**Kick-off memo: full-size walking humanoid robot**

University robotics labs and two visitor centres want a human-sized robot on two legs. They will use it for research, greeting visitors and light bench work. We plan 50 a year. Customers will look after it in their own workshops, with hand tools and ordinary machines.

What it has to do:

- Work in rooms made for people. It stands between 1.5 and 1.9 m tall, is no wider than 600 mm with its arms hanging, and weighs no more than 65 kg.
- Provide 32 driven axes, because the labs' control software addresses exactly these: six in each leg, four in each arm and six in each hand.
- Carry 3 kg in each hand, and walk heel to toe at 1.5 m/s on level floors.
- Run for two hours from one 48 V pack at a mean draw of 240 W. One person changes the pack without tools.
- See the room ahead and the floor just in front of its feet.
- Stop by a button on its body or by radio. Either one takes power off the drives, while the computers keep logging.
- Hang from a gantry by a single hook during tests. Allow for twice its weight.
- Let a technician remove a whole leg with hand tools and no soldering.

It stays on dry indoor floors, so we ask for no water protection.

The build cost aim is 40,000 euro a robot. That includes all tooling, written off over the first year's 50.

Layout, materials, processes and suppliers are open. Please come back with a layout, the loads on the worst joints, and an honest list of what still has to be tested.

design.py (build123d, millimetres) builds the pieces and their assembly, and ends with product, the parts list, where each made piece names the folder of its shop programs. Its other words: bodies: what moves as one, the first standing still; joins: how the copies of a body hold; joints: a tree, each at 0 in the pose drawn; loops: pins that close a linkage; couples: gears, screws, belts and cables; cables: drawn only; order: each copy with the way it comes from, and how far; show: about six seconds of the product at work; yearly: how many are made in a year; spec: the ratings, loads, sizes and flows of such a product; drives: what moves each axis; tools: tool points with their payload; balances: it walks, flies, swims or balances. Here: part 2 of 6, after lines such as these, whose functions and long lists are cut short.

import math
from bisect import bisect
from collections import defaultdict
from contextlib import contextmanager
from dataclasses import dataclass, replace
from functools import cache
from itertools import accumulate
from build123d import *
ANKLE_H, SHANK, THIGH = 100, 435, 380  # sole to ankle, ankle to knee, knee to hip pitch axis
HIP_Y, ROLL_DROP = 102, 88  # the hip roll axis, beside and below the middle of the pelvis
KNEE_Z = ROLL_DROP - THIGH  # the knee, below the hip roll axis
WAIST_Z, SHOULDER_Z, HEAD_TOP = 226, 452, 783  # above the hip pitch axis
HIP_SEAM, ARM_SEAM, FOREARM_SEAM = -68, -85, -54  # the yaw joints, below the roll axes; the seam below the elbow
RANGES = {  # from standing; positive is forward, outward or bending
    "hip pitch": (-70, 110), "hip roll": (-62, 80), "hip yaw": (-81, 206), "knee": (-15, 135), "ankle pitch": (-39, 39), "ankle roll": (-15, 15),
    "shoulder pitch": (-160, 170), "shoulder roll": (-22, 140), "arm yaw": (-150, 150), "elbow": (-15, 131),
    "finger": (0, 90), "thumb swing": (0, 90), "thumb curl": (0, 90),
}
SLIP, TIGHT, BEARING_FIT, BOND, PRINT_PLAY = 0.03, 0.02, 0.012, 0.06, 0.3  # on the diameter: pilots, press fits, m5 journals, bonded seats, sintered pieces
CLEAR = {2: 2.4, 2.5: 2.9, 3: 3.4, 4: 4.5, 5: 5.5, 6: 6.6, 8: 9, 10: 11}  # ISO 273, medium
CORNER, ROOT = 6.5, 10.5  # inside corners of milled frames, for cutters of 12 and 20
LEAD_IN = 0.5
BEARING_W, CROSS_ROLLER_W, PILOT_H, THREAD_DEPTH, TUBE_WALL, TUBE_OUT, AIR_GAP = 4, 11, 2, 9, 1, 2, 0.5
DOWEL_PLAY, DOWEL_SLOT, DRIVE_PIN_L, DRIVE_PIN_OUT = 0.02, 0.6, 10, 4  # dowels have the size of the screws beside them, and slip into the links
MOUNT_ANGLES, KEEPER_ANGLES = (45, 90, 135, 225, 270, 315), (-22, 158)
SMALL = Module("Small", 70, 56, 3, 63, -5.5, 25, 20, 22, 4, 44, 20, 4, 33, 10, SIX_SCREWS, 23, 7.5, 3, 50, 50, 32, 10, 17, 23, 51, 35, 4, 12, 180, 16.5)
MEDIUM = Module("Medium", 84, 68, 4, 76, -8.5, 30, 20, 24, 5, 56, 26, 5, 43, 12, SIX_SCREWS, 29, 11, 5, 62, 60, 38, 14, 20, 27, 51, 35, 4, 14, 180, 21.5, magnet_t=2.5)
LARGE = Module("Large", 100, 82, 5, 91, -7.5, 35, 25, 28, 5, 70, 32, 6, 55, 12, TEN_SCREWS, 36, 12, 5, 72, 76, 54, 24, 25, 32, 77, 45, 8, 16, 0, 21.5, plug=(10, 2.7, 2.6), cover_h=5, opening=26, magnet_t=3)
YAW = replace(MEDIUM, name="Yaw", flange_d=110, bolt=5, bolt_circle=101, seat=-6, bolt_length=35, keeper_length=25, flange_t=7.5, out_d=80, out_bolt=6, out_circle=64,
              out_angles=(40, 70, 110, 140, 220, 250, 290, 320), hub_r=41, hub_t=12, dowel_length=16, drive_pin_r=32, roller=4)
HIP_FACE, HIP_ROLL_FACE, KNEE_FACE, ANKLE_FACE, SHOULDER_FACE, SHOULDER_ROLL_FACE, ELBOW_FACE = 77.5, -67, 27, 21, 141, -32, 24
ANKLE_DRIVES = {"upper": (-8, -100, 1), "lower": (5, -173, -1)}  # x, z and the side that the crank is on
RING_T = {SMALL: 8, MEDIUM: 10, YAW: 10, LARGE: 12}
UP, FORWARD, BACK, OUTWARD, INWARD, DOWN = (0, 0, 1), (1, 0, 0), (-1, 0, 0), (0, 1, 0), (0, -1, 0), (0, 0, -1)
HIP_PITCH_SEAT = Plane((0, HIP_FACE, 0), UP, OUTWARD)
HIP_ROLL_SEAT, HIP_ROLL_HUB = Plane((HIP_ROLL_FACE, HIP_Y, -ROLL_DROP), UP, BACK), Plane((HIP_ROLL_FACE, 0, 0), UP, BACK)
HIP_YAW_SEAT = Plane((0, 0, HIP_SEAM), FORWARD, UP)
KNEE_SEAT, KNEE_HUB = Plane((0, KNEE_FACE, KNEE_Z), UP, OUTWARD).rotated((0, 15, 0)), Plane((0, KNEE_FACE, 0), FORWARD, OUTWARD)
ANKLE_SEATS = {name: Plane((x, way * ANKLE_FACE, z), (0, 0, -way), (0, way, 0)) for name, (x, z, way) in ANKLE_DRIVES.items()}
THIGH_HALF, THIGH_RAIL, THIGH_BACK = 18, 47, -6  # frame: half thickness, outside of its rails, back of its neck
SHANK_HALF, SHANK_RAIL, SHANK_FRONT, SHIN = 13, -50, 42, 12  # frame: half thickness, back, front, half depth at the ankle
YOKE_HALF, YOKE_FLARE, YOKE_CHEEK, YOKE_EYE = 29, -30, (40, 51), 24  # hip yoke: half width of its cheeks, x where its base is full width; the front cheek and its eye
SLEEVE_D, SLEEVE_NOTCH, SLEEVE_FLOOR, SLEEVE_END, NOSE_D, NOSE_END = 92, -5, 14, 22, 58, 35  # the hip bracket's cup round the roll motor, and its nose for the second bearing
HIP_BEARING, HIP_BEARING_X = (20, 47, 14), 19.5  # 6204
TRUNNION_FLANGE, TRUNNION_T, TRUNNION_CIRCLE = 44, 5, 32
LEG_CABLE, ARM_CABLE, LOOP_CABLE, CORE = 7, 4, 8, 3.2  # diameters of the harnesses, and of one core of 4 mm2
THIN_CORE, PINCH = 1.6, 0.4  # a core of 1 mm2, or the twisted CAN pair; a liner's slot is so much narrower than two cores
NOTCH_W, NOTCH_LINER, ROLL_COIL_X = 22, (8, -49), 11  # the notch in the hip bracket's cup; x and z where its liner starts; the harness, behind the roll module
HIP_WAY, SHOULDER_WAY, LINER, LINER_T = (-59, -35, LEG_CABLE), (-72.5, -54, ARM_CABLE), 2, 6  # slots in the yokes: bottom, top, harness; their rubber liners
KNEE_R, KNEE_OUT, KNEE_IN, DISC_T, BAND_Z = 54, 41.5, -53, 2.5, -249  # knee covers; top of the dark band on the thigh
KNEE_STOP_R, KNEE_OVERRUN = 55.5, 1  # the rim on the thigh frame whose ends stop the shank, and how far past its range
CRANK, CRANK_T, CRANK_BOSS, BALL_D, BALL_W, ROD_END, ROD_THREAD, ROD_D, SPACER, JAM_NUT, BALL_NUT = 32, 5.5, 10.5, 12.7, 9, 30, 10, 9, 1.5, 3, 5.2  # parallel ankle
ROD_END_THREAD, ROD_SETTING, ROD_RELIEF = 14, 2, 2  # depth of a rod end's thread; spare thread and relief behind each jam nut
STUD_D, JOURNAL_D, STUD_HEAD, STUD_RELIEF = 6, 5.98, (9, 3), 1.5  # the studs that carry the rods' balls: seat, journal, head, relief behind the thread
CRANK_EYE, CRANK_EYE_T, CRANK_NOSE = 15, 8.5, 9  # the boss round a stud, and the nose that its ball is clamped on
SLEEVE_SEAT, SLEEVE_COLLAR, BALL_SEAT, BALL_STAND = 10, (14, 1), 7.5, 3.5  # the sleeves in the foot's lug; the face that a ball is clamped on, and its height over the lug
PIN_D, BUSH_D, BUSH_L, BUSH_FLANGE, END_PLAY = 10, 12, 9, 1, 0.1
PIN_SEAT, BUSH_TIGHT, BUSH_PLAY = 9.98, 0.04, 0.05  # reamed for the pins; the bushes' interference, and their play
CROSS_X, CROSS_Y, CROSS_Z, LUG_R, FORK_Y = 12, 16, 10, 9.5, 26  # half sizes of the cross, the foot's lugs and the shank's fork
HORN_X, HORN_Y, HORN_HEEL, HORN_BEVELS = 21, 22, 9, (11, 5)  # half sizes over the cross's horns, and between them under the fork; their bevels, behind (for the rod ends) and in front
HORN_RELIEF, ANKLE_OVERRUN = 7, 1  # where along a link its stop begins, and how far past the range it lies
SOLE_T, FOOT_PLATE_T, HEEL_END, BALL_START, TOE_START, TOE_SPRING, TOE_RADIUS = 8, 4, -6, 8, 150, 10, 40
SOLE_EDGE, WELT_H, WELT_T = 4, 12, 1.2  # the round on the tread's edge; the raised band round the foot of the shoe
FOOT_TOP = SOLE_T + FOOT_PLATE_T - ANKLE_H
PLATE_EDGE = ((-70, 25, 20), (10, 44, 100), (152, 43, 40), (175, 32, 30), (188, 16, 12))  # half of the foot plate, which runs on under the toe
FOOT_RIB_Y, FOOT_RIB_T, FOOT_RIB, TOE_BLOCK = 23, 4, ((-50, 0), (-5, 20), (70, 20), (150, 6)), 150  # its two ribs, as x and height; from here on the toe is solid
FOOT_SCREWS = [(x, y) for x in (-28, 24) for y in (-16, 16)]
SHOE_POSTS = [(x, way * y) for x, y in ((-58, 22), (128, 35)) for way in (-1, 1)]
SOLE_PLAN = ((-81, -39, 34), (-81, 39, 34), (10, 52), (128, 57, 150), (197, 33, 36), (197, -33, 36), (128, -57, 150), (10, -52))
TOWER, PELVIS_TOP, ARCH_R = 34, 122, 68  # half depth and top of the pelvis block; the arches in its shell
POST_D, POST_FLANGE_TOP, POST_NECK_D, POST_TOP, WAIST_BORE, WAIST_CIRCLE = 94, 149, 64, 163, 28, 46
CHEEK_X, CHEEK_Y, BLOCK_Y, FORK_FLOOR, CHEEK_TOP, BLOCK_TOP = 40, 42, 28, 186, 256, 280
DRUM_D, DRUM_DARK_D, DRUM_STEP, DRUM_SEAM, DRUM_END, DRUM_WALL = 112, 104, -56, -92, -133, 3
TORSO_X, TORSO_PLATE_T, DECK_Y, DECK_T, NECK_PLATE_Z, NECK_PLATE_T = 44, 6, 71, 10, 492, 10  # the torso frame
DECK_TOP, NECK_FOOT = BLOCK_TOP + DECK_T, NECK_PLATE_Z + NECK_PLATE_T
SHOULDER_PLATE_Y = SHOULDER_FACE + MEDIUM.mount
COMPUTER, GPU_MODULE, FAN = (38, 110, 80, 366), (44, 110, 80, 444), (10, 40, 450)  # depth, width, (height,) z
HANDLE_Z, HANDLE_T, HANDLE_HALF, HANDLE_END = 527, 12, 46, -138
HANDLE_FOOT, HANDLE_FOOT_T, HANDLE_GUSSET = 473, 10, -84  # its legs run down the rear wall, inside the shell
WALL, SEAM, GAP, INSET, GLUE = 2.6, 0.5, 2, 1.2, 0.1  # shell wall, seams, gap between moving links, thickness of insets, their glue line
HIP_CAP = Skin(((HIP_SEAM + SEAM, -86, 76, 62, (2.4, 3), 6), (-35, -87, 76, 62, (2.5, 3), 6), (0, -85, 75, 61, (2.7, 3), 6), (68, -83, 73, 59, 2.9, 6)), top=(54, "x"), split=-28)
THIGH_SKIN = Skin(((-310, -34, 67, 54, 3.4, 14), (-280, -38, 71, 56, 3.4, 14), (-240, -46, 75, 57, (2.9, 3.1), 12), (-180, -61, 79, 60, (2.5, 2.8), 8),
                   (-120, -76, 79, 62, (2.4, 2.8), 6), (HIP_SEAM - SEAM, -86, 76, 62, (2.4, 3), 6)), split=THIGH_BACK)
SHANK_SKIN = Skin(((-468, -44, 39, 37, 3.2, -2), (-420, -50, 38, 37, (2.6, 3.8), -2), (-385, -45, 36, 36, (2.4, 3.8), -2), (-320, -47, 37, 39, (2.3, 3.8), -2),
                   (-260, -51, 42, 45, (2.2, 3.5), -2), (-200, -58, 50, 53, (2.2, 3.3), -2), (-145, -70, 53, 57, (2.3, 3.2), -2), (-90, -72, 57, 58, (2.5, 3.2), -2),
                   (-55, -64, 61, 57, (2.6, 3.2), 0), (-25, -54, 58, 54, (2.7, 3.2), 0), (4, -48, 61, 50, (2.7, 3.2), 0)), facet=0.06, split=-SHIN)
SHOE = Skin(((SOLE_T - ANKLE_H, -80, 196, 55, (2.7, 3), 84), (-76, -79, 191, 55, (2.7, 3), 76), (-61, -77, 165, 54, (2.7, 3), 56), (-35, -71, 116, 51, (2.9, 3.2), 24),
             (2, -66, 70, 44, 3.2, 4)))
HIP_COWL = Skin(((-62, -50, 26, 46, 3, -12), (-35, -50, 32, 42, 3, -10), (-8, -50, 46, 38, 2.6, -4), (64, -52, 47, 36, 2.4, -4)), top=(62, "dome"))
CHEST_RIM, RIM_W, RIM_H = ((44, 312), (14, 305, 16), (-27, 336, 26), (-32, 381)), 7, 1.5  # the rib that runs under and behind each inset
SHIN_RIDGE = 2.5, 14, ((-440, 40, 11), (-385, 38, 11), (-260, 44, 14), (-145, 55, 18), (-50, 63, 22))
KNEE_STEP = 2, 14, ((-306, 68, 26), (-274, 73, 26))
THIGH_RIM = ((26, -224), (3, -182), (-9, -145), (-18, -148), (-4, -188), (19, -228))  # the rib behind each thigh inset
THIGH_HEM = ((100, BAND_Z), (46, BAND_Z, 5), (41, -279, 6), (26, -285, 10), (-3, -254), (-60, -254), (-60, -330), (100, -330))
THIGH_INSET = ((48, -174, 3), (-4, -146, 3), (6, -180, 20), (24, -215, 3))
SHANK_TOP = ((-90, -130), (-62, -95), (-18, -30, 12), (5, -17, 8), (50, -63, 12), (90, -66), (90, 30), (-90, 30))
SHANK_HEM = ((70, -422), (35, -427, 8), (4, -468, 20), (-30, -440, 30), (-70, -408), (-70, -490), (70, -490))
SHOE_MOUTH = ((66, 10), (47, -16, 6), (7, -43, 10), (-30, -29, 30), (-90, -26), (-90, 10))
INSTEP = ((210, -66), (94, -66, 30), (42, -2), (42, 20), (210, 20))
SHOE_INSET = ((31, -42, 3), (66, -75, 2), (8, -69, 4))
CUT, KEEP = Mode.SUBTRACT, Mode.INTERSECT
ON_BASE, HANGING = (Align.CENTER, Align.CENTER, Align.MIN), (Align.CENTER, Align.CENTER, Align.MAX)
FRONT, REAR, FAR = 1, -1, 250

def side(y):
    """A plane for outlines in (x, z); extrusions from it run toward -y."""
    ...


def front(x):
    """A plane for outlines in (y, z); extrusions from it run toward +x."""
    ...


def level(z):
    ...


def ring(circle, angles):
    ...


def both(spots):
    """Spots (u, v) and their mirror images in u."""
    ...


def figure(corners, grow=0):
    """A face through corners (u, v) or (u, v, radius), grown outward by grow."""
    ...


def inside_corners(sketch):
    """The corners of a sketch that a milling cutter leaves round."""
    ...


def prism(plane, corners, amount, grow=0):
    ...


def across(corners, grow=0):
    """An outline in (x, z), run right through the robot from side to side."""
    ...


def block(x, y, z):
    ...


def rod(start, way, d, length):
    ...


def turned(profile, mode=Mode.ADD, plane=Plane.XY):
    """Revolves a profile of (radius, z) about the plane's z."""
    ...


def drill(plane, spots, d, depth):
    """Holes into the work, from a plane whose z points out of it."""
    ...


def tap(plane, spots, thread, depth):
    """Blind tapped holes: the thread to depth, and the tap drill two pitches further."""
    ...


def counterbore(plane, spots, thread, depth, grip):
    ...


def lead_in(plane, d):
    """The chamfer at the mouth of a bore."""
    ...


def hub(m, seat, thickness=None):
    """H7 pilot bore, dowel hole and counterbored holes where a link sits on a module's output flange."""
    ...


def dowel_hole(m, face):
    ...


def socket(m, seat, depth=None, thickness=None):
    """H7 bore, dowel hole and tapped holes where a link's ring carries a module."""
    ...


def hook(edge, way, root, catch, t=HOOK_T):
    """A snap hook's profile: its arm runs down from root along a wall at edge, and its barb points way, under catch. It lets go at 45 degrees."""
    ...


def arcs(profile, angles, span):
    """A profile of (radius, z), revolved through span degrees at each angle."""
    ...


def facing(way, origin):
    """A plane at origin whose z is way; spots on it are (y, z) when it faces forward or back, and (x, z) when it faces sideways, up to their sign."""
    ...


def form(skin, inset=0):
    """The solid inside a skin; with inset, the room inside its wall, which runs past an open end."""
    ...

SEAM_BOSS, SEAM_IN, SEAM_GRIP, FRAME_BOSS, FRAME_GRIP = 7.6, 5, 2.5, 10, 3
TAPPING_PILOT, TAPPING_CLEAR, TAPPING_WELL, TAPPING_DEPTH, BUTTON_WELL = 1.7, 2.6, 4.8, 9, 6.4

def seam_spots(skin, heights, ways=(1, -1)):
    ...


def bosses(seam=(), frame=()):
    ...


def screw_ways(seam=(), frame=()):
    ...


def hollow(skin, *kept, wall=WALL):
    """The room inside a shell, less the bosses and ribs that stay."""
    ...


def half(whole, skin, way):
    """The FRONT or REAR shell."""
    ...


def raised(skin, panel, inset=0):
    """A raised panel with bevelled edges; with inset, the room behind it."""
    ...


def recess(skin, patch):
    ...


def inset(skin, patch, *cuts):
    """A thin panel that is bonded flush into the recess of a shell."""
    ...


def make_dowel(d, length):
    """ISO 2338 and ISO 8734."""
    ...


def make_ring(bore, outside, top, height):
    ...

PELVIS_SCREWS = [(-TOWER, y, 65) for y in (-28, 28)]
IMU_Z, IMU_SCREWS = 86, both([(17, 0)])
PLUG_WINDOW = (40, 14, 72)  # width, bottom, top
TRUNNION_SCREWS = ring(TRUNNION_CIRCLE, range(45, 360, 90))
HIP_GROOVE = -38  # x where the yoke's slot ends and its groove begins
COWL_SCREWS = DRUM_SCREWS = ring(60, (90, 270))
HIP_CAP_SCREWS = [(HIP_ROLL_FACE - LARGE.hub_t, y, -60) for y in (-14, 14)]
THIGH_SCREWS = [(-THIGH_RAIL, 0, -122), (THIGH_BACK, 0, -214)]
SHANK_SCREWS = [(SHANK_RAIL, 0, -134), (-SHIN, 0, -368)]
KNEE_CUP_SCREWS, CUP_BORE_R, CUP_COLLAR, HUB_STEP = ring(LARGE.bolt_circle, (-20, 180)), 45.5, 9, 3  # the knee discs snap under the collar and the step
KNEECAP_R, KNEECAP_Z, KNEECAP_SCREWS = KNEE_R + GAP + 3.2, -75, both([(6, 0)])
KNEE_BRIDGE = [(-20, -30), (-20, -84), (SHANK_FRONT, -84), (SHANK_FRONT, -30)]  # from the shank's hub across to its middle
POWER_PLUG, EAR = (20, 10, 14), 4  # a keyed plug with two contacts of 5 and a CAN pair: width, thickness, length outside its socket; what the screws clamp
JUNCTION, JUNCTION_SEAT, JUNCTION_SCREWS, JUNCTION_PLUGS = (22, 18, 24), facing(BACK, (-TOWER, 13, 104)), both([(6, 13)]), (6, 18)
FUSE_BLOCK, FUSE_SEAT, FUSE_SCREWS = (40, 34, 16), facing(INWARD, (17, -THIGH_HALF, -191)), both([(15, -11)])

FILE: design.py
FUSE, FUSE_PITCH, SMALL_PLUG, KNEE_PLUG_U, ANKLE_PLUG_U, YAW_PLUG_W = (11, 4, 9), 6, (12, 7, 10), -8, 11, 12  # MINI fuses, as they stand out of the block; its plugs
HIP_SOCKET_L, HIP_NOSE_D, HIP_NOSE_L, HIP_PLUG_D, HIP_PLUG_SEAT, HIP_PLUG_END = 28, 17, 12, 24, 11, 19.5  # the round connector in the hip roll's cable tube


def make_pelvis_block():
    half_width, r = HIP_FACE + LARGE.mount, LARGE.flange_d / 2
    with BuildPart() as pelvis:
        with BuildSketch(side(half_width)) as profile:
            Circle(r)
            Rectangle(2 * TOWER, PELVIS_TOP, align=(Align.CENTER, Align.MIN))
            fillet(inside_corners(profile.sketch_local), 2 * CORNER)
            Circle(LARGE.body_d / 2, mode=CUT)
            with Locations((0, 76)):
                RectangleRounded(46, 46, ROOT, mode=CUT)
        extrude(amount=2 * half_width)
        for way in (1, -1):
            seat = Plane((0, way * half_width, 0), UP, (0, way, 0))
            lead_in(seat, LARGE.body_d)
            dowel_hole(LARGE, seat)
            tap(seat, ring(LARGE.bolt_circle, MOUNT_ANGLES), LARGE.bolt, 11.5)
        with BuildSketch(front(-r)), Locations((0, sum(PLUG_WINDOW[1:]) / 2)):  # the leg harnesses and the cooling air come in here
            RectangleRounded(PLUG_WINDOW[0], PLUG_WINDOW[2] - PLUG_WINDOW[1], ROOT)
        extrude(amount=2 * r, mode=CUT)
        drill(level(PELVIS_TOP), [(0, 0)], WAIST_BORE, PELVIS_TOP - 76)
        tap(level(PELVIS_TOP), ring(WAIST_CIRCLE, range(45, 360, 90)), 8, 17)
        drill(facing(FORWARD, (TOWER, 0, IMU_Z)), IMU_SCREWS, 3, TOWER - 22)
        for way in (1, -1):
            tap(Plane(handed(JUNCTION_SEAT, way)), JUNCTION_SCREWS, 3, 8)
        for spot in PELVIS_SCREWS:
            drill(facing(BACK, spot), [(0, 0)], 3, TOWER - 22)
    return pelvis.part


def power_plug(u, v, w, size=POWER_PLUG):
    """A plug that hangs from a socket's face at v."""
    width, thickness, length = size
    with BuildSketch(side(v)) as section, Locations((u, w)):
        RectangleRounded(width, thickness, 2)
    extrude(section.sketch, length)


def make_leg_junction():
    """The loop from the drum is crimped to both sockets: one feeds the hip pitch driver, the other the rest of the leg. Drawn with its plugs latched in."""
    width, height, depth = JUNCTION
    with BuildPart() as junction:
        Box(width, height, depth, align=ON_BASE)
        with Locations((0, JUNCTION_SCREWS[0][1])):
            Box(width, 2 * JUNCTION_SCREWS[0][1] - height, EAR, align=ON_BASE)
        for w in JUNCTION_PLUGS:
            power_plug(0, -height / 2, w)
        drill(level(EAR), JUNCTION_SCREWS, CLEAR[3], EAR)
    return junction.part


def make_fuse_block():
    """The leg's harness ends on two covered studs. The knee's plug lies on them; the hip yaw and each ankle drive have a fuse. Drawn with its plugs latched in."""
    width, height, depth = FUSE_BLOCK
    with BuildPart() as fuses:
        with BuildSketch():
            RectangleRounded(width, height, 3)
        extrude(amount=depth)
        with Locations((0, -FUSE_PITCH, depth)), GridLocations(0, FUSE_PITCH, 1, 3):
            Box(*FUSE, align=ON_BASE)
        power_plug(KNEE_PLUG_U, -height / 2, depth / 2)
        power_plug(ANKLE_PLUG_U, -height / 2, depth / 2, SMALL_PLUG)
        power_plug(0, height / 2 + SMALL_PLUG[2], YAW_PLUG_W, SMALL_PLUG)
        counterbore(level(depth), FUSE_SCREWS, 3, depth, EAR)
    return fuses.part


def make_hip_socket():
    """Bonded into the mouth of the hip roll's cable tube, under its flare, so that the leg slides past it; z = 0 is the output's face."""
    r = LARGE.tube_d / 2 - TUBE_WALL - BOND
    with BuildPart() as connector:
        turned([(0, -HIP_SOCKET_L), (r - 1, -HIP_SOCKET_L), (r, 1 - HIP_SOCKET_L), (r, 0), (0, 0)])
        drill(Plane.XY, [(0, 0)], HIP_NOSE_D + PRINT_PLAY, HIP_NOSE_L + 0.5)
        lead_in(Plane.XY, HIP_NOSE_D + PRINT_PLAY)
        with Locations((HIP_NOSE_D / 2, 0, -1)):  # its key
            Box(2, 2, HIP_NOSE_L, align=HANGING)
        drill(level(-HIP_NOSE_L - 0.5), [(0, 0)], 3, 9)
    return connector.part


def make_hip_plug():
    """Goes in from behind, through the yoke's hub, and is locked by a screw between its contacts; its lead leaves downward."""
    nose, head, shoulder = HIP_NOSE_D / 2, HIP_PLUG_D / 2, PILOT_H + 0.5
    with BuildPart() as connector:
        turned([(0, -HIP_NOSE_L), (nose - 1, -HIP_NOSE_L), (nose, 1 - HIP_NOSE_L), (nose, 0), (nose + 1, 0), (nose + 1, shoulder), (head, shoulder), (head, HIP_PLUG_END, 1), (0, HIP_PLUG_END)])
        with Locations((HIP_NOSE_D / 2, 0, -0.5)):
            Box(2 + PRINT_PLAY, 2 + PRINT_PLAY, HIP_NOSE_L, align=HANGING, mode=CUT)
        counterbore(level(HIP_PLUG_END), [(0, 0)], 3, HIP_PLUG_END + HIP_NOSE_L, HIP_NOSE_L + HIP_PLUG_SEAT)
    return connector.part


@cache
def make_hip_bracket():
    """From the pitch module's flange down to a cup round the roll motor; the cup's nose holds the roll joint's second bearing."""
    mount, outer, (_, seat_d, width) = HIP_ROLL_FACE - LARGE.mount, HIP_FACE + LARGE.hub_t, HIP_BEARING
    neck, axis = [(HIP_FACE, -20), (outer, -20), (outer, -ROLL_DROP), (HIP_FACE, -ROLL_DROP)], Plane((0, HIP_Y, -ROLL_DROP), UP, FORWARD)
    with BuildPart() as bracket:
        with BuildSketch(side(outer)) as plate:
            Circle(LARGE.hub_r)
            add(figure([(mount, 0), (mount, -46), (SLEEVE_END, -46), (SLEEVE_END, 0)]))
            fillet(inside_corners(plate.sketch_local), CORNER)
        extrude(amount=LARGE.hub_t)
        for d, length in ((LARGE.flange_d, RING_T[LARGE]), (SLEEVE_D, SLEEVE_END - mount)):
            with BuildSketch(front(mount)) as collar:
                add(figure(neck))
                with Locations((HIP_Y, -ROLL_DROP)):
                    Circle(d / 2)
                fillet(inside_corners(collar.sketch_local), CORNER)
            extrude(amount=length)
        with Locations(axis):
            Cylinder(NOSE_D / 2, NOSE_END, align=ON_BASE)
        socket(LARGE, HIP_ROLL_SEAT, SLEEVE_FLOOR - mount)
        drill(axis.offset(HIP_BEARING_X + width), [(0, 0)], seat_d - TIGHT, HIP_BEARING_X + width - SLEEVE_FLOOR)
        drill(axis.offset(NOSE_END), [(0, 0)], seat_d - 6, NOSE_END - SLEEVE_FLOOR)
        with BuildSketch(front(SLEEVE_NOTCH)):
            with Locations((HIP_Y, SLEEVE_D / 2 - ROLL_DROP)):  # the harness and the driver's pigtail come down through this notch
                RectangleRounded(NOTCH_W, SLEEVE_D - NOSE_D - 2, CORNER)
            with Locations((HIP_Y - SLEEVE_D / 2, -ROLL_DROP)):  # this flat clears the pelvis when the leg is right up
                Rectangle(22, SLEEVE_D)
        extrude(amount=SLEEVE_END - SLEEVE_NOTCH, mode=CUT)
        hub(LARGE, HIP_PITCH_SEAT)
        drill(HIP_PITCH_SEAT.offset(LARGE.hub_t), COWL_SCREWS, 3, LARGE.hub_t)
    return bracket.part


def make_hip_bearing_ring(inner):
    bore, outside, width = HIP_BEARING
    with BuildPart() as race:
        add(make_ring(bore, bore + 12, width, width) if inner else make_ring(bore + 12.2, outside, width, width))
        fillet(race.edges().filter_by(GeomType.CIRCLE).group_by(SortBy.RADIUS)[0 if inner else -1], 1)
    return race.part


def make_trunnion():
    """Bolted into the yoke's front cheek; z = 0 is its flange's seat. It slips into the bearing, which so finds its own place lengthwise,
    and is set there with a removable retaining compound; the M6 thread takes a puller."""
    r, tip = (HIP_BEARING[0] - DOWEL_PLAY) / 2, HIP_BEARING_X - YOKE_CHEEK[1] - 1
    with BuildPart() as trunnion:
        turned([(0, tip), (r - 1, tip), (r, tip + 1), (r, 0), (TRUNNION_FLANGE / 2, 0), (TRUNNION_FLANGE / 2, TRUNNION_T), (0, TRUNNION_T)])
        drill(level(TRUNNION_T), TRUNNION_SCREWS, CLEAR[5], TRUNNION_T)
        tap(level(TRUNNION_T), [(0, 0)], 6, 12)
    return trunnion.part


def way_sketch(way, less=0):
    """The slot for a harness, in (y, z)."""
    bottom, top, d = way
    with BuildSketch() as slot, Locations((0, (bottom + top) / 2)):
        SlotOverall(top - bottom - 2 * less, d + 2 * (LINER - less), rotation=90)
    return slot.sketch


def make_liner(way, core):
    """Lines the slot where the harness bends round its edge, and grips its cores between two joints; open below, so that it goes on afterwards."""
    bottom, _, d = way
    with BuildPart() as liner:
        extrude(front(0) * way_sketch(way, BOND / 2), LINER_T)
        extrude(front(0) * way_sketch(way, LINER + (d + PINCH) / 2 - core), LINER_T, mode=CUT)
        add(block((0, LINER_T), (-FAR, FAR), (-FAR, bottom + d / 2 + LINER)), mode=CUT)
    return liner.part


def make_notch_liner():
    """Grips the cores under their splice, between the coils of hip pitch and hip roll; open behind, so that it goes on afterwards."""
    back, slot = NOTCH_LINER[0], 2 * CORE - PINCH
    with BuildPart() as liner:
        with BuildSketch():
            with Locations((back, 0)):
                Rectangle(SLEEVE_END - back, NOTCH_W - BOND, align=(Align.MIN, Align.CENTER))
                SlotCenterToCenter(2 * (ROLL_COIL_X - back), slot, mode=CUT)
        extrude(amount=LINER_T)
    return liner.part


def cheek(x0, x1, r, half, foot, top):
    """An upright of a yoke: an eye of radius r about the roll axis, on a stem that is half wide from top down to foot."""
    flank_y, flank_z = ring(2 * r, [-math.degrees(math.asin((r - half) / -top))])[0]
    with BuildSketch() as upright:
        Circle(r)
        add(figure([(flank_y, flank_z), (half, top), (half, foot), (-half, foot), (-half, top), (-flank_y, flank_z)]))
    extrude(front(x0) * upright.sketch, x1 - x0)


def root(x, z, way, half, r=ROOT):
    """The round between an upright at x and the base at z."""
    with BuildSketch() as corner:
        add(figure([(x, z), (x + way * r, z), (x + way * r, z + r), (x, z + r)]))
        with Locations((x + way * r, z + r)):
            Circle(r, mode=CUT)
    extrude(side(half) * corner.sketch, 2 * half)


def yoke_plan():
    """The base of the hip yoke, in (x, y)."""
    edge = [(HIP_ROLL_FACE - LARGE.hub_t, YOKE_HALF), (HIP_ROLL_FACE + ROOT + 2, YOKE_HALF, CORNER), (YOKE_FLARE, YAW.hub_r, 20), (12, YAW.hub_r, 20),
            (YOKE_CHEEK[0] - CORNER - 2, YOKE_HALF, CORNER), (YOKE_CHEEK[1], YOKE_HALF)]
    return figure(edge + [(x, -y, *r) for x, y, *r in reversed(edge)])


def make_hip_yoke():
    """A fork: its rear cheek is bolted to the roll module and its front cheek carries the trunnion, so that the pitch torque passes as a couple between two bearings."""
    back, top, face = HIP_ROLL_FACE - LARGE.hub_t, HIP_SEAM + YAW.hub_t, Plane((YOKE_CHEEK[1], 0, 0), UP, FORWARD)
    with BuildPart() as yoke:
        extrude(level(HIP_SEAM) * yoke_plan(), YAW.hub_t)
        cheek(back, HIP_ROLL_FACE, LARGE.hub_r, YOKE_HALF, HIP_SEAM, top + ROOT)
        cheek(*YOKE_CHEEK, YOKE_EYE, YOKE_HALF, HIP_SEAM, top + ROOT)
        root(HIP_ROLL_FACE, top, 1, YOKE_HALF)
        root(YOKE_CHEEK[0], top, -1, YOKE_HALF, CORNER)
        hub(LARGE, HIP_ROLL_HUB)
        hub(YAW, HIP_YAW_SEAT)
        drill(face, [(0, 0)], HIP_BEARING[0], YOKE_CHEEK[1] - YOKE_CHEEK[0])
        drill(face, TRUNNION_SCREWS, 5, YOKE_CHEEK[1] - YOKE_CHEEK[0])
        extrude(front(back) * way_sketch(HIP_WAY), HIP_GROOVE - back, mode=CUT)
        with BuildSketch(level(HIP_WAY[0])), Locations((HIP_GROOVE / 2, 0)):  # the harness runs on under the roll module in this groove
            SlotCenterToCenter(-HIP_GROOVE, LEG_CABLE + 2 * LINER)
        extrude(amount=YAW.hub_t + ROOT, mode=CUT)
        drill(HIP_ROLL_HUB.offset(LARGE.hub_t), DRUM_SCREWS, 3, LARGE.hub_t)
        drill(HIP_ROLL_HUB.offset(LARGE.hub_t), [LARGE.drive_pin], LARGE.drive_pin_fit, LARGE.hub_t)
        for spot in HIP_CAP_SCREWS:
            tap(facing(BACK, spot), [(0, 0)], 3, 9)
    return yoke.part

@cache
def make_thigh_frame():
    top, mount = HIP_SEAM + YAW.mount, KNEE_FACE + LARGE.mount
    r, under, (straight, bent) = YAW.flange_d / 2, top - RING_T[YAW], RANGES["knee"]
    with BuildPart() as frame:
        with BuildSketch(side(THIGH_HALF)) as profile:
            add(figure([(-r, under), (-r, top), (r, top), (r, under), (THIGH_RAIL, under), (THIGH_RAIL, -160, 60), (30, KNEE_Z + 45), (30, KNEE_Z), (THIGH_BACK, KNEE_Z),
                        (THIGH_BACK, -175), (-THIGH_RAIL, -132, 12), (-THIGH_RAIL, under)]))
            with Locations((0, KNEE_Z)):
                Circle(KNEE_STOP_R)
            fillet(inside_corners(profile.sketch_local), CORNER)
            add(figure([(-35, under, CORNER), (35, under, CORNER), (35, -160, 20), (24, -184, CORNER), (10, -176, CORNER), (-35, -130, CORNER)]), mode=CUT)
        extrude(amount=2 * THIGH_HALF)
        add(make_ring(2 * r, FAR, top, RING_T[YAW] + 2), mode=CUT)
        with BuildSketch(level(top)):
            Circle(r)
        extrude(amount=-RING_T[YAW])
        drill(KNEE_SEAT, [(0, 0)], LARGE.flange_d + 5, -LARGE.mount)
        for angle in (straight - KNEE_OVERRUN, 30, 85, bent + KNEE_OVERRUN):  # the rim is cut away where the shank swings, and its ends are the stops
            add(Pos(0, 0, KNEE_Z) * Rot(0, angle, 0) * prism(side(THIGH_HALF), KNEE_BRIDGE, THIGH_HALF - mount), mode=CUT)
        socket(YAW, HIP_YAW_SEAT, top + 133)
        socket(LARGE, KNEE_SEAT)
        tap(Plane((0, mount - RING_T[LARGE], KNEE_Z), KNEE_SEAT.x_dir, INWARD), KNEE_CUP_SCREWS, 3, 8)
        drill(facing(BACK, THIGH_SCREWS[0]), [(0, 0)], 3, THIGH_RAIL - 34)
        tap(facing(BACK, THIGH_SCREWS[1]), [(0, 0)], 3, 9)
        tap(FUSE_SEAT, FUSE_SCREWS, 3, 8)
    return frame.part


@cache
def make_shank_frame():
    """Knee hub, the rings of both ankle drives, the shin and the ankle's fork, in one piece."""
    outer, crotch, prong = KNEE_FACE + LARGE.hub_t, 28 - SHANK, CROSS_Y + END_PLAY + BUSH_FLANGE
    with BuildPart() as frame:
        with BuildSketch(side(outer)):
            add(figure(KNEE_BRIDGE))
        extrude(amount=outer + SHANK_HALF)
        with BuildSketch(side(SHANK_HALF)):
            add(figure([(-20, -40), (-20, -56, CORNER), (SHANK_RAIL, -78, 20), (SHANK_RAIL, -146, 20), (-33, -205, 60), (-SHIN, -340), (-SHIN, -SHANK), (SHIN, -SHANK), (SHIN, -370),
                        (30, -232, 100), (45.5, -188, 30), (45.5, -158, 30), (SHANK_FRONT, -110), (SHANK_FRONT, -40)]))
            add(figure([(-20, -222, CORNER), (21, -222, CORNER), (9, -300, CORNER), (-7, -300, CORNER)]), mode=CUT)
        extrude(amount=2 * SHANK_HALF)
        drill(KNEE_HUB, [(0, 0)], LARGE.flange_d + 2 * GAP, KNEE_FACE + SHANK_HALF)
        drill(KNEE_HUB.offset(LARGE.mount + 1), [(0, 0)], 2 * KNEE_STOP_R + GAP, SHANK_HALF)
        for r, y, thickness in ((LARGE.hub_r, outer, LARGE.hub_t - HUB_STEP), (LARGE.hub_r - 1.5, KNEE_FACE + HUB_STEP, HUB_STEP)):
            with BuildSketch(side(y)):
                Circle(r)
                add(figure([(1 - r, -8), (-20, -46), (SHANK_FRONT, -46), (SHANK_FRONT, -30), (r - 1, 8)]))
            extrude(amount=thickness)
        with BuildSketch(side(FORK_Y)):
            with Locations((0, -SHANK)):
                Circle(SHIN)
                Rectangle(2 * SHIN, crotch + SHANK + 14, align=(Align.CENTER, Align.MIN))
        extrude(amount=2 * FORK_Y)
        extrude(front(-SHIN) * figure([(-prong, crotch, CORNER), (prong, crotch, CORNER), (prong, -SHANK - SHIN), (-prong, -SHANK - SHIN)]), 2 * SHIN, mode=CUT)
        drill(facing(OUTWARD, (0, FORK_Y, -SHANK)), [(0, 0)], BUSH_D, 2 * FORK_Y)
        for seat in ANKLE_SEATS.values():
            drill(seat.offset(outer), [(0, 0)], SMALL.flange_d + 1, outer - SMALL.mount)
            socket(SMALL, seat)
            drill(seat.offset(SMALL.mount), [SMALL.dowel], SMALL.dowel_fit, RING_T[SMALL])  # right through, so that it is reamed in one set-up with the bore
        hub(LARGE, KNEE_HUB)
        with BuildSketch(side(outer)), Locations((0, -40)):  # the harness lies in this groove, under the knee disc
            SlotOverall(76, 7, rotation=90)
        extrude(amount=6, mode=CUT)
        tap(facing(FORWARD, (SHANK_FRONT, 0, KNEECAP_Z)), KNEECAP_SCREWS, 3, 8)
        for spot in SHANK_SCREWS:
            tap(facing(BACK, spot), [(0, 0)], 3, 9)
    return frame.part


def make_ankle_crank():
    with BuildPart() as crank:
        with BuildSketch():
            Circle(SMALL.hub_r)
            with Locations((0, CRANK)):
                Circle(CRANK_EYE / 2)
            slope = math.degrees(math.asin((SMALL.hub_r - CRANK_EYE / 2) / CRANK))
            add(figure(ring(2 * SMALL.hub_r, (180 - slope, slope)) + [(u, v + CRANK) for u, v in ring(CRANK_EYE, (slope, 180 - slope))]))
        extrude(amount=CRANK_T)
        with Locations((0, CRANK)):
            Cylinder(CRANK_EYE / 2, CRANK_EYE_T, align=ON_BASE)
            Cylinder(CRANK_NOSE / 2, CRANK_BOSS, align=ON_BASE)
        hub(SMALL, Plane.XY)
        drill(level(CRANK_BOSS), [(0, CRANK)], STUD_D, CRANK_BOSS)
        drill(level(STUD_HEAD[1]), [(0, CRANK)], STUD_HEAD[0] + 0.5, STUD_HEAD[1])
    return crank.part


def stud_relief(face):
    return face + BALL_W + 0.4


def ball_journal(face):
    """A stud runs on without a shoulder through the face that its ball is clamped on; then come the relief and the nut's thread.
    The nut, at 8 N m, clamps the ball with 7 kN. That face then stays shut up to 12 N m; the rod's peak of 1720 N bends it with 7.7."""
    relief, end = stud_relief(face), face + BALL_W + SPACER + BALL_NUT + 0.8
    return [((STUD_D + TIGHT) / 2, face - 2), (JOURNAL_D / 2, face - 1), (JOURNAL_D / 2, relief), (2.2, relief), (2.2, relief + STUD_RELIEF),
            (3, relief + STUD_RELIEF), (3, end - 0.7), (2.3, end), (0, end)]


def make_crank_stud():
    """Pressed in from behind the crank, so that its head and its nut clamp crank and ball together."""
    head, under = STUD_HEAD[0] / 2, STUD_HEAD[1]
    with BuildPart() as stud:
        turned([(0, 0.3), (head - 0.3, 0.3), (head, 0.6), (head, under), ((STUD_D + TIGHT) / 2, under), *ball_journal(CRANK_BOSS)])
    return stud.part


def make_foot_shaft():
    """Carries the lower ball of each rod; its two nuts clamp balls, sleeves and lug together."""
    journal = ball_journal(LUG_R + BALL_STAND)
    with BuildPart() as shaft:
        turned([*((r, -z) for r, z in reversed(journal)), *journal])
    return shaft.part


def make_lug_sleeve():
    """Pressed into each side of the foot yoke's rear lug; z = 0 is the lug's face."""
    seat, collar, end = (SLEEVE_SEAT + TIGHT) / 2, SLEEVE_COLLAR[0] / 2, 0.5 - LUG_R
    with BuildPart() as sleeve:
        turned([(STUD_D / 2, end), (seat - LEAD_IN, end), (seat, end + LEAD_IN), (seat, 0), (collar, 0), (collar, SLEEVE_COLLAR[1]), (seat, SLEEVE_COLLAR[1] + 0.5),
                (BALL_SEAT / 2, BALL_STAND - 0.5), (BALL_SEAT / 2, BALL_STAND), (STUD_D / 2, BALL_STAND)])
    return sleeve.part


def make_rod_end():
    """PHS 6 rod end; the ball's bore lies along y, the shank points down."""
    with BuildPart() as housing:
        with BuildSketch(side(6.75 / 2)):
            Circle(9)
        extrude(amount=6.75)
        turned([(0, -7.5), (3, -7.5), (5, -13), (5, 6.5 - ROD_END), (6.5, 5 - ROD_END), (6.5, -ROD_END), (0, -ROD_END)])
        Sphere(BALL_D / 2 + 0.03, mode=CUT)
        drill(Plane((0, 0, -ROD_END), z_dir=DOWN), [(0, 0)], 6, ROD_END_THREAD)
    return housing.part


def make_rod_end_ball():
    with BuildPart() as ball:
        Sphere(BALL_D / 2)
        Box(BALL_D, BALL_D, BALL_W, mode=KEEP)
        Cylinder(3.02, BALL_W, mode=CUT)
    return ball.part


def ankle_pins(name):
    """Standing: the ball on a crank, in the shank, and the ball at the other end of its rod, in the foot."""
    x, z, way = ANKLE_DRIVES[name]
    return Vector(x - CRANK, way * (ANKLE_FACE + CRANK_BOSS + BALL_W / 2), z), Vector(-CRANK, way * (LUG_R + BALL_STAND + BALL_W / 2), 0)


def rod_length(name):
    crank, foot = ankle_pins(name)
    return round((crank - foot + Vector(0, 0, SHANK)).length, 1)


def rod_shoulder(name):
    return rod_length(name) / 2 - ROD_END - JAM_NUT - ROD_SETTING - ROD_RELIEF


def make_ankle_rod(name):
    shoulder, end, root = rod_shoulder(name), rod_length(name) / 2 - ROD_END + ROD_THREAD, 2.2
    tip = [(0, end), (2.3, end), (3, end - 0.7), (3, shoulder + ROD_RELIEF), (root, shoulder + ROD_RELIEF), (root, shoulder), (ROD_D / 2, shoulder)]
    with BuildPart() as push_rod:
        turned(tip + [(r, -z) for r, z in reversed(tip)])
    return push_rod.part


def make_ball_spacer():
    """A cone: wide under the nut, narrow where the rod end tilts past it."""
    with BuildPart() as spacer:
        turned([(3.05, 0), (4.5, 0), (4.5, 0.5), (BALL_SEAT / 2, SPACER - 0.7), (BALL_SEAT / 2, SPACER), (3.05, SPACER)])
    return spacer.part


def stop_face(joint, half):
    """Both ends of the face on the ankle's cross that a link's flank, half from the axis, lands on."""
    angle = math.radians(RANGES[joint][1] + ANKLE_OVERRUN)
    sin, cos = math.sin(angle), math.cos(angle)
    return [(half * cos + HORN_RELIEF * sin, HORN_RELIEF * cos - half * sin), ((half + CROSS_Z * sin) / cos, CROSS_Z)]


def make_ankle_cross():
    """Its four horns are the ankle's stops: the prongs of the shank's fork meet them in pitch, and the foot yoke's lugs in roll."""
    for_prong, for_lug = [(HORN_HEEL, -CROSS_Z), *stop_face("ankle pitch", SHIN)], stop_face("ankle roll", LUG_R)
    vee, waist = (figure(wall + [(-u, z) for u, z in reversed(wall)]) for wall in (for_prong, [(y, -z) for y, z in reversed(for_lug)] + for_lug))
    with BuildPart() as cross:
        Box(2 * HORN_X, 2 * HORN_Y, 2 * CROSS_Z)
        for end, bevel in zip((0, -1), HORN_BEVELS):
            chamfer(cross.edges().group_by(Axis.Z)[-1].sort_by(Axis.X)[end], bevel)
        for y in (HORN_Y, -CROSS_Y):
            extrude(side(y) * vee, HORN_Y - CROSS_Y, mode=CUT)
        for x in (CROSS_X, -HORN_X):
            extrude(front(x) * waist, HORN_X - CROSS_X, mode=CUT)
        drill(facing(FORWARD, (CROSS_X, 0, 0)), [(0, 0)], PIN_SEAT, 2 * CROSS_X)
        drill(facing(OUTWARD, (0, CROSS_Y, 0)), [(0, 0)], PIN_SEAT, 2 * CROSS_Y)
    return cross.part


def make_ankle_bush():
    """Flanged plain bush 10 x 12 x 9, steel-backed and lined with PTFE."""
    bore, seat, end = (PIN_D + BUSH_PLAY) / 2, (BUSH_D + BUSH_TIGHT) / 2, BUSH_FLANGE - BUSH_L
    with BuildPart() as bush:
        turned([(bore + 0.3, BUSH_FLANGE), (9, BUSH_FLANGE), (9, 0), (seat, 0), (seat, end + 0.3), (seat - 0.3, end), (bore, end), (bore, BUSH_FLANGE - 0.3)])
    return bush.part


def make_ankle_pin(length):
    """ISO 8735: the M6 thread in its outer end takes a puller."""
    with BuildPart() as pin:
        add(make_dowel(PIN_D, length))
        drill(level(length), [(0, 0)], 6, 12)
    return pin.part


def make_foot_yoke():
    """Two lugs for the roll pin; the rear one also carries the shaft for the rods."""
    lug, floor, flange = CROSS_X + END_PLAY + BUSH_FLANGE, -16, FOOT_TOP + 8
    with BuildPart() as yoke:
        with BuildSketch(side(LUG_R)):
            add(figure([(-38, flange), (-30, -30, 30), (-CRANK - 8, -8, 8), (-CRANK - 8, LUG_R, 8), (-lug, LUG_R), (-lug, floor, CORNER), (lug, floor, CORNER), (lug, LUG_R),
                        (lug + BUSH_L, LUG_R, 2), (lug + BUSH_L, -30, 30), (34, flange)]))
            add(figure([(-20, -68, CORNER), (17, -68, CORNER), (13, -46, CORNER), (-18, -46, CORNER)]), mode=CUT)
        extrude(amount=2 * LUG_R)
        add(block((-38, 34), (-22, 22), (FOOT_TOP, flange)))
        drill(facing(FORWARD, (lug + BUSH_L, 0, 0)), [(0, 0)], BUSH_D, 2 * (lug + BUSH_L) + 1)
        drill(facing(OUTWARD, (-CRANK, LUG_R, 0)), [(0, 0)], SLEEVE_SEAT, 2 * LUG_R)
        drill(level(flange), FOOT_SCREWS, 5, 8)
    return yoke.part


def make_foot_plate():
    """A ribbed beam from the yoke to the tip of the toe, whose underside follows the sole's spring; the shoe on it is only a cover."""
    floor, crest, toe_h = FOOT_TOP - FOOT_PLATE_T, max(height for _, height in FOOT_RIB), FOOT_RIB[-1][1]
    with BuildPart() as plate:
        with BuildSketch(level(floor)):
            add(figure([*PLATE_EDGE, *((x, -y, r) for x, y, r in reversed(PLATE_EDGE))]))
        extrude(amount=FOOT_PLATE_T + crest)
        add(across([*toe_line(SOLE_T), (FAR, 0), (-FAR, 0)]), mode=KEEP)
        add(across([(-FAR, FOOT_TOP), *((x, FOOT_TOP + height, 2 * ROOT) for x, height in FOOT_RIB), (FAR, FOOT_TOP + toe_h), (FAR, 0), (-FAR, 0)]), mode=CUT)
        with BuildSketch(level(FOOT_TOP)):
            for near, far in ((-FOOT_RIB_Y, FOOT_RIB_Y), (FOOT_RIB_Y + FOOT_RIB_T, FAR), (-FOOT_RIB_Y - FOOT_RIB_T, -FAR)):
                add(figure([(-FAR, near), (TOE_BLOCK, near, CORNER), (TOE_BLOCK, far, CORNER), (-FAR, far)]))
        extrude(amount=crest, mode=CUT)
        drill(level(FOOT_TOP), FOOT_SCREWS, CLEAR[5], FOOT_PLATE_T)
        drill(level(FOOT_TOP), SHOE_POSTS, CLEAR[3], FOOT_PLATE_T)
    return plate.part


def sole_sketch(x0, x1):
    """The part of the sole between x0 and x1, laid flat, with holes for the screw heads."""
    with BuildSketch() as sole:
        add(figure(SOLE_PLAN))
        add(figure([(x0, -FAR), (x1, -FAR), (x1, FAR), (x0, FAR)]), mode=KEEP)
        with Locations(*FOOT_SCREWS):
            Circle(5.5, mode=CUT)
        with Locations(*SHOE_POSTS):
            Circle(4, mode=CUT)
    return sole.sketch


def make_heel_pad():
    with BuildPart() as pad:
        extrude(level(-ANKLE_H) * sole_sketch(-FAR, HEEL_END), SOLE_T)
        fillet(pad.faces().sort_by(Axis.Z)[0].outer_wire().edges(), SOLE_EDGE)
    return pad.part


def toe_line(rise):
    """The sole's underside (rise 0) or top, seen from the side: flat, then bent up to the toe."""
    slope = math.tan(math.radians(TOE_SPRING))
    x = TOE_START - rise * math.tan(math.radians(TOE_SPRING / 2))
    return [(-FAR, rise - ANKLE_H), (x, rise - ANKLE_H, TOE_RADIUS - rise), (FAR, rise - ANKLE_H + (FAR - x) * slope)]


def make_sole():
    """Moulded with its toe spring, and bonded to the foot plate and to the rim of the shoe."""
    with BuildPart() as sole:
        extrude(level(-ANKLE_H) * sole_sketch(BALL_START, FAR), 3 * SOLE_T)
        add(across(toe_line(0) + toe_line(SOLE_T)[::-1]), mode=KEEP)
        tread = [edge for face in sole.faces() if face.normal_at().Z < -0.9 for edge in face.outer_wire().edges()]
        fillet([edge for edge in tread if sum(edge.is_same(other) for other in tread) == 1], SOLE_EDGE)
    return sole.part


def shoe_patches(grow):
    return across(INSTEP, grow), prism(side(70), SHOE_INSET, 35, grow), prism(side(-35), SHOE_INSET, 35, grow)


def make_shoe():
    with BuildPart() as shoe:
        add([form(SHOE), form(SHOE, -WELT_T) & across([(-FAR, -2 * ANKLE_H), *toe_line(SOLE_T + WELT_H), (FAR, -2 * ANKLE_H)])])
        add(hollow(SHOE, *(rod((x, y, FOOT_TOP), UP, 9, 80) for x, y in SHOE_POSTS[2:]), *(block((-90, x + 4.5), (y - 4.5, y + 4.5), (FOOT_TOP, FOOT_TOP + 14)) for x, y in SHOE_POSTS[:2]), wall=3), mode=CUT)
        add([across(SHOE_MOUTH), across([(-FAR, -2 * ANKLE_H), *toe_line(SOLE_T + GLUE), (FAR, -2 * ANKLE_H)])], mode=CUT)
        for patch in shoe_patches(0):
            add(recess(SHOE, patch), mode=CUT)
        drill(Plane((0, 0, FOOT_TOP), FORWARD, DOWN), SHOE_POSTS, 2.3, 11)
    return shoe.part


def make_instep():
    return inset(SHOE, shoe_patches(-PRINT_PLAY)[0], across(SHOE_MOUTH))


@cache
def make_shoe_inset():
    return inset(SHOE, shoe_patches(-PRINT_PLAY)[1])


HIP_DRUM_R, HIP_DRUM_Z, HIP_DRUM_END, HIP_LOBE = 52, 12, -90, 38
BRIM_R, BRIM_Y, BRIM_T, BRIM_SPAN = 73, 63, 2, 200  # the brim of the hip cowl, which fills the arch of the pelvis
HIP_CAP_SEAM = seam_spots(HIP_CAP, [-52]) + seam_spots(HIP_CAP, [-20], [1])


@cache
def make_hip_cowl():
    """The dark cover over the hip bracket and the top of the roll module, with room for the harness."""
    at, spots = Pos(0, HIP_FACE, 0), [HIP_PITCH_SEAT.offset(LARGE.hub_t).from_local_coords(spot) for spot in COWL_SCREWS]
    skirt, nose = Plane((HIP_ROLL_FACE, HIP_Y, -ROLL_DROP), UP, FORWARD), HIP_LOBE - 3 - HIP_ROLL_FACE
    r = LARGE.flange_d / 2 + 1
    with BuildPart() as cowl:
        add(at * form(HIP_COWL))
        turned([(0, 4), (r + WALL, 4), (r + WALL, nose, 8), (0, nose)], plane=skirt)
        add((at * form(HIP_COWL, WALL)).cut(*(rod(spot, OUTWARD, FRAME_BOSS, 60) for spot in spots)), mode=CUT)
        turned([(0, 0), (r, 0), (r, nose - WALL, 5.4), (0, nose - WALL)], CUT, skirt)
        add(prism(front(-FAR), [(0, FAR), (HIP_FACE + 1, FAR), (HIP_FACE + 1, -34), (HIP_Y, -34), (HIP_Y, 6 - ROLL_DROP), (FAR, 6 - ROLL_DROP), (FAR, -FAR), (0, -FAR)], 2 * FAR), mode=CUT)
        rim, edge = HIP_FACE + 1, BRIM_R - 12
        brim = figure([(40, rim + BRIM_T), (edge, rim + BRIM_T, 8), (BRIM_R, BRIM_Y), (BRIM_R - 1.2 * BRIM_T, BRIM_Y), (edge - BRIM_T / 2, rim, 6), (40, rim)])
        add(revolve(Rot(0, BRIM_SPAN / 2 - 90, 0) * brim, Axis((0, 0, 0), INWARD), BRIM_SPAN, mode=Mode.PRIVATE).cut(at * form(HIP_COWL, WALL / 2)))
        add([block((-36, SLEEVE_END + 2), (HIP_FACE, 123), (-FAR, -30)), rod((0, HIP_Y, -ROLL_DROP), FORWARD, NOSE_D + GAP, FAR)], mode=CUT)
        for spot in spots:
            add([rod(spot, OUTWARD, CLEAR[3], FRAME_GRIP), rod(spot + Vector(0, FRAME_GRIP, 0), OUTWARD, BUTTON_WELL, 60)], mode=CUT)
    return cowl.part


def make_hip_drum():
    """The dark round cover behind the hip roll joint."""
    axis, plate, rim = Plane((0, 0, HIP_DRUM_Z), UP, BACK), HIP_ROLL_HUB.offset(LARGE.hub_t), 1.5 - HIP_ROLL_FACE
    r, end = HIP_DRUM_R, -HIP_DRUM_END
    with BuildPart() as drum:
        turned([(0, end), (r, end, 7), (r, rim), (r - WALL, rim), (r - WALL, end - WALL, 4.4), (0, end - WALL)], plane=axis)
        with Locations(plate), Locations(*DRUM_SCREWS):
            Cylinder(FRAME_BOSS / 2, end + HIP_ROLL_FACE - LARGE.hub_t - 1, align=ON_BASE)
        add(block((HIP_DRUM_END + 3, 0), (-40, 40), (-FAR, -14)), mode=CUT)
        drill(plate.offset(FRAME_GRIP), DRUM_SCREWS, CLEAR[3], FRAME_GRIP)
        drill(plate.offset(20), DRUM_SCREWS, BUTTON_WELL, 20 - FRAME_GRIP)
    return drum.part


@cache
def hip_cap():
    floor, wide = HIP_SEAM + SEAM + WALL, YAW.hub_r + 1
    edge = [(HIP_ROLL_FACE - LARGE.hub_t, YOKE_HALF + 1), (HIP_ROLL_FACE + ROOT, YOKE_HALF + 1), (YOKE_FLARE - 2, wide), (14, wide), (YOKE_CHEEK[0] - CORNER, YOKE_HALF + 1), (YOKE_CHEEK[1] + 1, YOKE_HALF + 1)]
    cap_floor = edge + [(x, -y) for x, y in reversed(edge)]
    with BuildPart() as cap:
        add(form(HIP_CAP))
        add(across([(-100, -24), (-62, -24, 20), (-40, -7, 30), (HIP_LOBE, -7, 16), (HIP_LOBE, 50, 20), (50, 72), (-100, 72)]), mode=CUT)
        add(prism(front(-FAR), [(-90, -38), (-54, -38, 10), (-20, 2, 50), (-14, 72), (-90, 72)], 2 * FAR), mode=CUT)
        add(hollow(HIP_CAP, block((-FAR, FAR), (-FAR, FAR), (-FAR, floor)), *bosses(HIP_CAP_SEAM, HIP_CAP_SCREWS)), mode=CUT)
        add(rod((HIP_ROLL_FACE + 1, 0, HIP_DRUM_Z), BACK, 2 * HIP_DRUM_R + 1, 40), mode=CUT)
        add([prism(level(HIP_SEAM), cap_floor, 4), block((HIP_DRUM_END + 4.4, 0), (-4, 4), (-50, -30))], mode=CUT)  # for the yoke, and for the harness behind it
        add(screw_ways(HIP_CAP_SEAM, HIP_CAP_SCREWS), mode=CUT)
    return cap.part


@cache
def make_hip_cap(way):
    return half(hip_cap(), HIP_CAP, way)


def knee_room(outer_end=KNEE_OUT + GAP, z=0):
    return rod((0, outer_end, z), INWARD, 2 * (KNEE_R + GAP), FAR)


def calf(grow):
    """The calf, folded against the thigh as far as the knee goes."""
    return Pos(0, 0, KNEE_Z) * Rot(0, RANGES["knee"][1], 0) * form(SHANK_SKIN, -grow).cut(across(SHANK_TOP[:2] + ((-13, -22), (90, -22)) + SHANK_TOP[-2:], -grow))


THIGH_SEAM = seam_spots(THIGH_SKIN, [-116, -166])
# A fan behind the thigh's inset blows down over the frame and through the knee cup; another in the pelvis blows between the hip pitch drives
THIGH_FAN, PELVIS_FAN = Plane((23, 44, -177), FORWARD, INWARD), Plane((-84, 0, 42), OUTWARD, FORWARD)
THIGH_VENTS = ((-5, 11, 18), (-0.5, 5.5, 29), (2, 0, 32), (1.5, -5.5, 27), (1.5, -11, 21))  # middle and length of each slot
PELVIS_VENTS = ((0, 11, 26), (0, 5.5, 33), (0, 0, 35), (0, -5.5, 33), (0, -11, 26))
VENT_W, CUP_VENTS = 3, (-42, 22, 36, 100, 114, 128, 142)


def fan_boss(seat):
    return prism(seat, [(*corner, 3) for corner in ring(FAN[1] * math.sqrt(2), range(45, 360, 90))], -40)


def vents(seat, slots):
    with BuildPart() as openings:
        with BuildSketch(seat):
            for u, v, length in slots:
                with Locations((u, v)):
                    SlotOverall(length, VENT_W)
        extrude(amount=-40)
    return openings.solids()


def fan_ways(skin, seat, slots):
    """The duct from a fan's boss to the shell's wall, the slots through the wall, and the holes for the fan's screws."""
    duct = rod(seat.origin, -seat.z_dir, FAN[1] - 3, 40) & form(skin, WALL + 0.4)
    return [duct, *vents(seat, slots), *(rod(seat.from_local_coords(at), -seat.z_dir, 2.3, 7) for at in FAN_HOLES)]


@cache
def thigh_shell():
    roof = HIP_SEAM - SEAM - WALL
    with BuildPart() as shell:
        add([form(THIGH_SKIN), prism(side(80), THIGH_RIM, 55) & form(THIGH_SKIN, -RIM_H)])
        add(hollow(THIGH_SKIN, block((-FAR, FAR), (-FAR, FAR), (roof, 0)), *bosses(THIGH_SEAM, THIGH_SCREWS), fan_boss(THIGH_FAN)).cut(calf(GAP + WALL)), mode=CUT)
        add(calf(GAP), mode=CUT)  # the hollow of the knee
        add([across(THIGH_HEM), knee_room(z=KNEE_Z), rod((0, 0, HIP_SEAM), DOWN, YAW.flange_d + 2, 6)], mode=CUT)
        add(block((THIGH_BACK - 5, 0), (-THIGH_HALF - 1, THIGH_HALF + 1), (KNEE_Z, KNEE_Z + KNEE_STOP_R + 4)), mode=CUT)
        add(recess(THIGH_SKIN, prism(side(80), THIGH_INSET, 55)), mode=CUT)
        add(screw_ways(THIGH_SEAM, THIGH_SCREWS), mode=CUT)
        add(fan_ways(THIGH_SKIN, THIGH_FAN, THIGH_VENTS), mode=CUT)
    return shell.part


@cache
def make_thigh_shell(way):
    return half(thigh_shell(), THIGH_SKIN, way)


@cache
def make_thigh_inset():
    return inset(THIGH_SKIN, prism(side(80), THIGH_INSET, 55, -PRINT_PLAY), *vents(THIGH_FAN, THIGH_VENTS))

@cache
def make_knee_cup():
    """Covers the knee's motor on the inner side, and runs on as the dark band across the front of the knee."""
    axis, rim, end = Plane((0, 0, KNEE_Z), KNEE_SEAT.x_dir, INWARD), THIGH_HALF, -KNEE_IN
    with BuildPart() as cup:
        add([form(THIGH_SKIN), raised(THIGH_SKIN, KNEE_STEP)])
        add(across(THIGH_HEM, -SEAM), mode=KEEP)
        add([form(THIGH_SKIN, WALL), block((-FAR, 30), (-FAR, FAR), (-2 * FAR, 0)), block((0, FAR), (-FAR, FAR), (-2 * FAR, -304))], mode=CUT)
        add([rod((0, -rim, KNEE_Z), OUTWARD, 2 * (KNEECAP_R + GAP), FAR), rod((0, 0, KNEE_Z), INWARD, 2 * KNEE_R - WALL, FAR), block((0, 47), (0, FAR), (-FAR * 2, 0))], mode=CUT)
        turned([(KNEE_R, rim), (KNEE_R, end - 6), (KNEE_R - 4, end), (CUP_BORE_R, end), (CUP_BORE_R, end - CUP_COLLAR), (KNEE_R - WALL, end - CUP_COLLAR), (KNEE_R - WALL, rim)], plane=axis)
        with Locations(axis.offset(rim)), Locations(*KNEE_CUP_SCREWS):
            Cylinder(4.2, end - rim - 1, align=ON_BASE)
        drill(axis.offset(rim + FRAME_GRIP), KNEE_CUP_SCREWS, CLEAR[3], FRAME_GRIP)
        drill(axis.offset(end), KNEE_CUP_SCREWS, BUTTON_WELL, end - rim - FRAME_GRIP)
        with BuildSketch(axis.offset(end - 2)), Locations((KNEE_R - 4, 0)):  # the harness comes in from the thigh
            RectangleRounded(20, 24, 4)
        extrude(amount=-end, mode=CUT)
        add([rod(axis.from_local_coords((*at, rim + 14)), axis.from_local_coords((*at, 0)) - axis.origin, 9, 6) for at in ring(2 * KNEE_R - 10, CUP_VENTS)], mode=CUT)
    return cup.part


def make_inner_knee_disc():
    with BuildPart() as disc:
        turned([(0, 0), (KNEE_R - 4, 0), (KNEE_R - 4, 1), (KNEE_R - 5.5, DISC_T), (0, DISC_T)])
        arcs(hook(CUP_BORE_R, 1, 0, -CUP_COLLAR), (55, 125, 235, 305), 14)
    return disc.part


def make_outer_knee_disc():
    top, rim, pilot = KNEE_OUT - KNEE_FACE, THIGH_HALF + GAP - KNEE_FACE, (LARGE.pilot_d - PRINT_PLAY) / 2
    with BuildPart() as disc:
        turned([(0, top), (KNEE_R, top, 3), (KNEE_R, rim), (KNEE_R - WALL, rim), (KNEE_R - WALL, LARGE.hub_t), (0, LARGE.hub_t)])
        add(block((-45, 45), (0, FAR), (rim, LARGE.hub_t)), mode=CUT)
        arcs(hook(LARGE.hub_r, -1, LARGE.hub_t, HUB_STEP), (-28, -90, -152), 18)
        arcs([(pilot - 2, LARGE.hub_t), (pilot, LARGE.hub_t), (pilot, LARGE.hub_t - 3), (pilot - 2, LARGE.hub_t - 4)], [-90], 200)
    return disc.part


SHANK_SEAM = seam_spots(SHANK_SKIN, [-122, -404])
SHANK_SHELL_LEAN = -34  # the shells are drawn as they lie, on the diagonal of the sintering chamber


@cache
def shank_shell():
    with BuildPart() as shell:
        add([form(SHANK_SKIN), raised(SHANK_SKIN, SHIN_RIDGE)])
        add(form(SHANK_SKIN, WALL).fuse(raised(SHANK_SKIN, SHIN_RIDGE, WALL)).cut(*bosses(SHANK_SEAM, SHANK_SCREWS)), mode=CUT)
        add([across(SHANK_TOP), across(SHANK_HEM), knee_room()], mode=CUT)
        add(screw_ways(SHANK_SEAM, SHANK_SCREWS), mode=CUT)
    return shell.part


@cache
def make_shank_shell(way):
    with BuildPart() as shell:
        add(Rot(0, SHANK_SHELL_LEAN, 0) * half(shank_shell(), SHANK_SKIN, way))
    return shell.part


def make_kneecap():
    """Slides under the thigh's band as the knee straightens; its tab is screwed to the frame under the shin."""
    with BuildPart() as cap:
        add(form(SHANK_SKIN))
        add(hollow(SHANK_SKIN, block((SHANK_FRONT, FAR), (-11, 11), (-62, -56))), mode=CUT)
        add(across(SHANK_TOP, -SEAM), mode=KEEP)
        add([knee_room(FAR / 2), block((-FAR, 20), (-FAR, FAR), (-FAR, FAR)), block((0, FAR), (-FAR, FAR), (0, FAR))], mode=CUT)
        with BuildSketch(side(27)):
            Circle(KNEECAP_R)
            Circle(KNEE_R + GAP + 0.4, mode=CUT)
            add(figure([(0, 0), *ring(FAR, (-8, 32))]), mode=KEEP)
        extrude(amount=54)
        add(block((SHANK_FRONT, SHANK_FRONT + FRAME_GRIP), (-11, 11), (KNEECAP_Z - 5, -57)))
        drill(facing(FORWARD, (SHANK_FRONT + FRAME_GRIP, 0, KNEECAP_Z)), KNEECAP_SCREWS, CLEAR[3], FRAME_GRIP)
    return cap.part


# ================================================================ waist and torso
WAIST_SCREWS = ring(WAIST_CIRCLE, range(45, 360, 90))
DECK_SCREWS = [(x, y) for x in (-27, 27) for y in (-18, 18)]
DRUM_MOUNT, DRUM_RIM, POWER_SCREWS = [(u, v) for u in (-19, 19) for v in (-19, 19)], ring(DRUM_DARK_D - 7, (60, 180, 300)), both([(40.5, 0)])
LOOP_X, LOOP_ANGLE, LOOP_Y, LOOP_Z = -80, 38, 50, 110  # where the leg harnesses leave the drum and enter the pelvis
PLUG_HOLE, GROMMET_D = 16, 9  # their holes pass the plugs; the hole for the buttons' cable
DECK_EDGE, NECK_EDGE = both([(y, BLOCK_TOP + DECK_T / 2) for y in (32, 48, 64)]), both([(24, NECK_PLATE_Z + NECK_PLATE_T / 2)])
SHOULDER_EDGE = both([(SHOULDER_PLATE_Y - RING_T[MEDIUM] / 2, SHOULDER_Z + z) for z in (-20, 20)])
EDGE_SCREWS = DECK_EDGE + SHOULDER_EDGE + NECK_EDGE
CAGE_T, CAGE_H, CAGE_LIP, CAGE_WINDOW = 10, 104, 5, (52, 70)
CAGE_SCREWS = both([(DECK_Y - CAGE_T / 2, DECK_TOP + z) for z in (20, CAGE_H - 20)])
COMPUTER_SCREWS, COMPUTER_GRIP = both([(46, COMPUTER[3] - 32), (46, COMPUTER[3] + 32)]), 7
GPU_SCREWS = both([(46, GPU_MODULE[3] - 30), (46, GPU_MODULE[3] + 30)])
FAN_Y, FAN_HOLES = 34, [(-16, -16), (16, 16)]
HANDLE_SCREWS, DOOR_SCREWS, BACK_SCREWS = both([(HANDLE_HALF - 7, z) for z in (HANDLE_Z, HANDLE_FOOT + 7)]), both([(76, 345)]), both([(89, 406), (70, 482)])
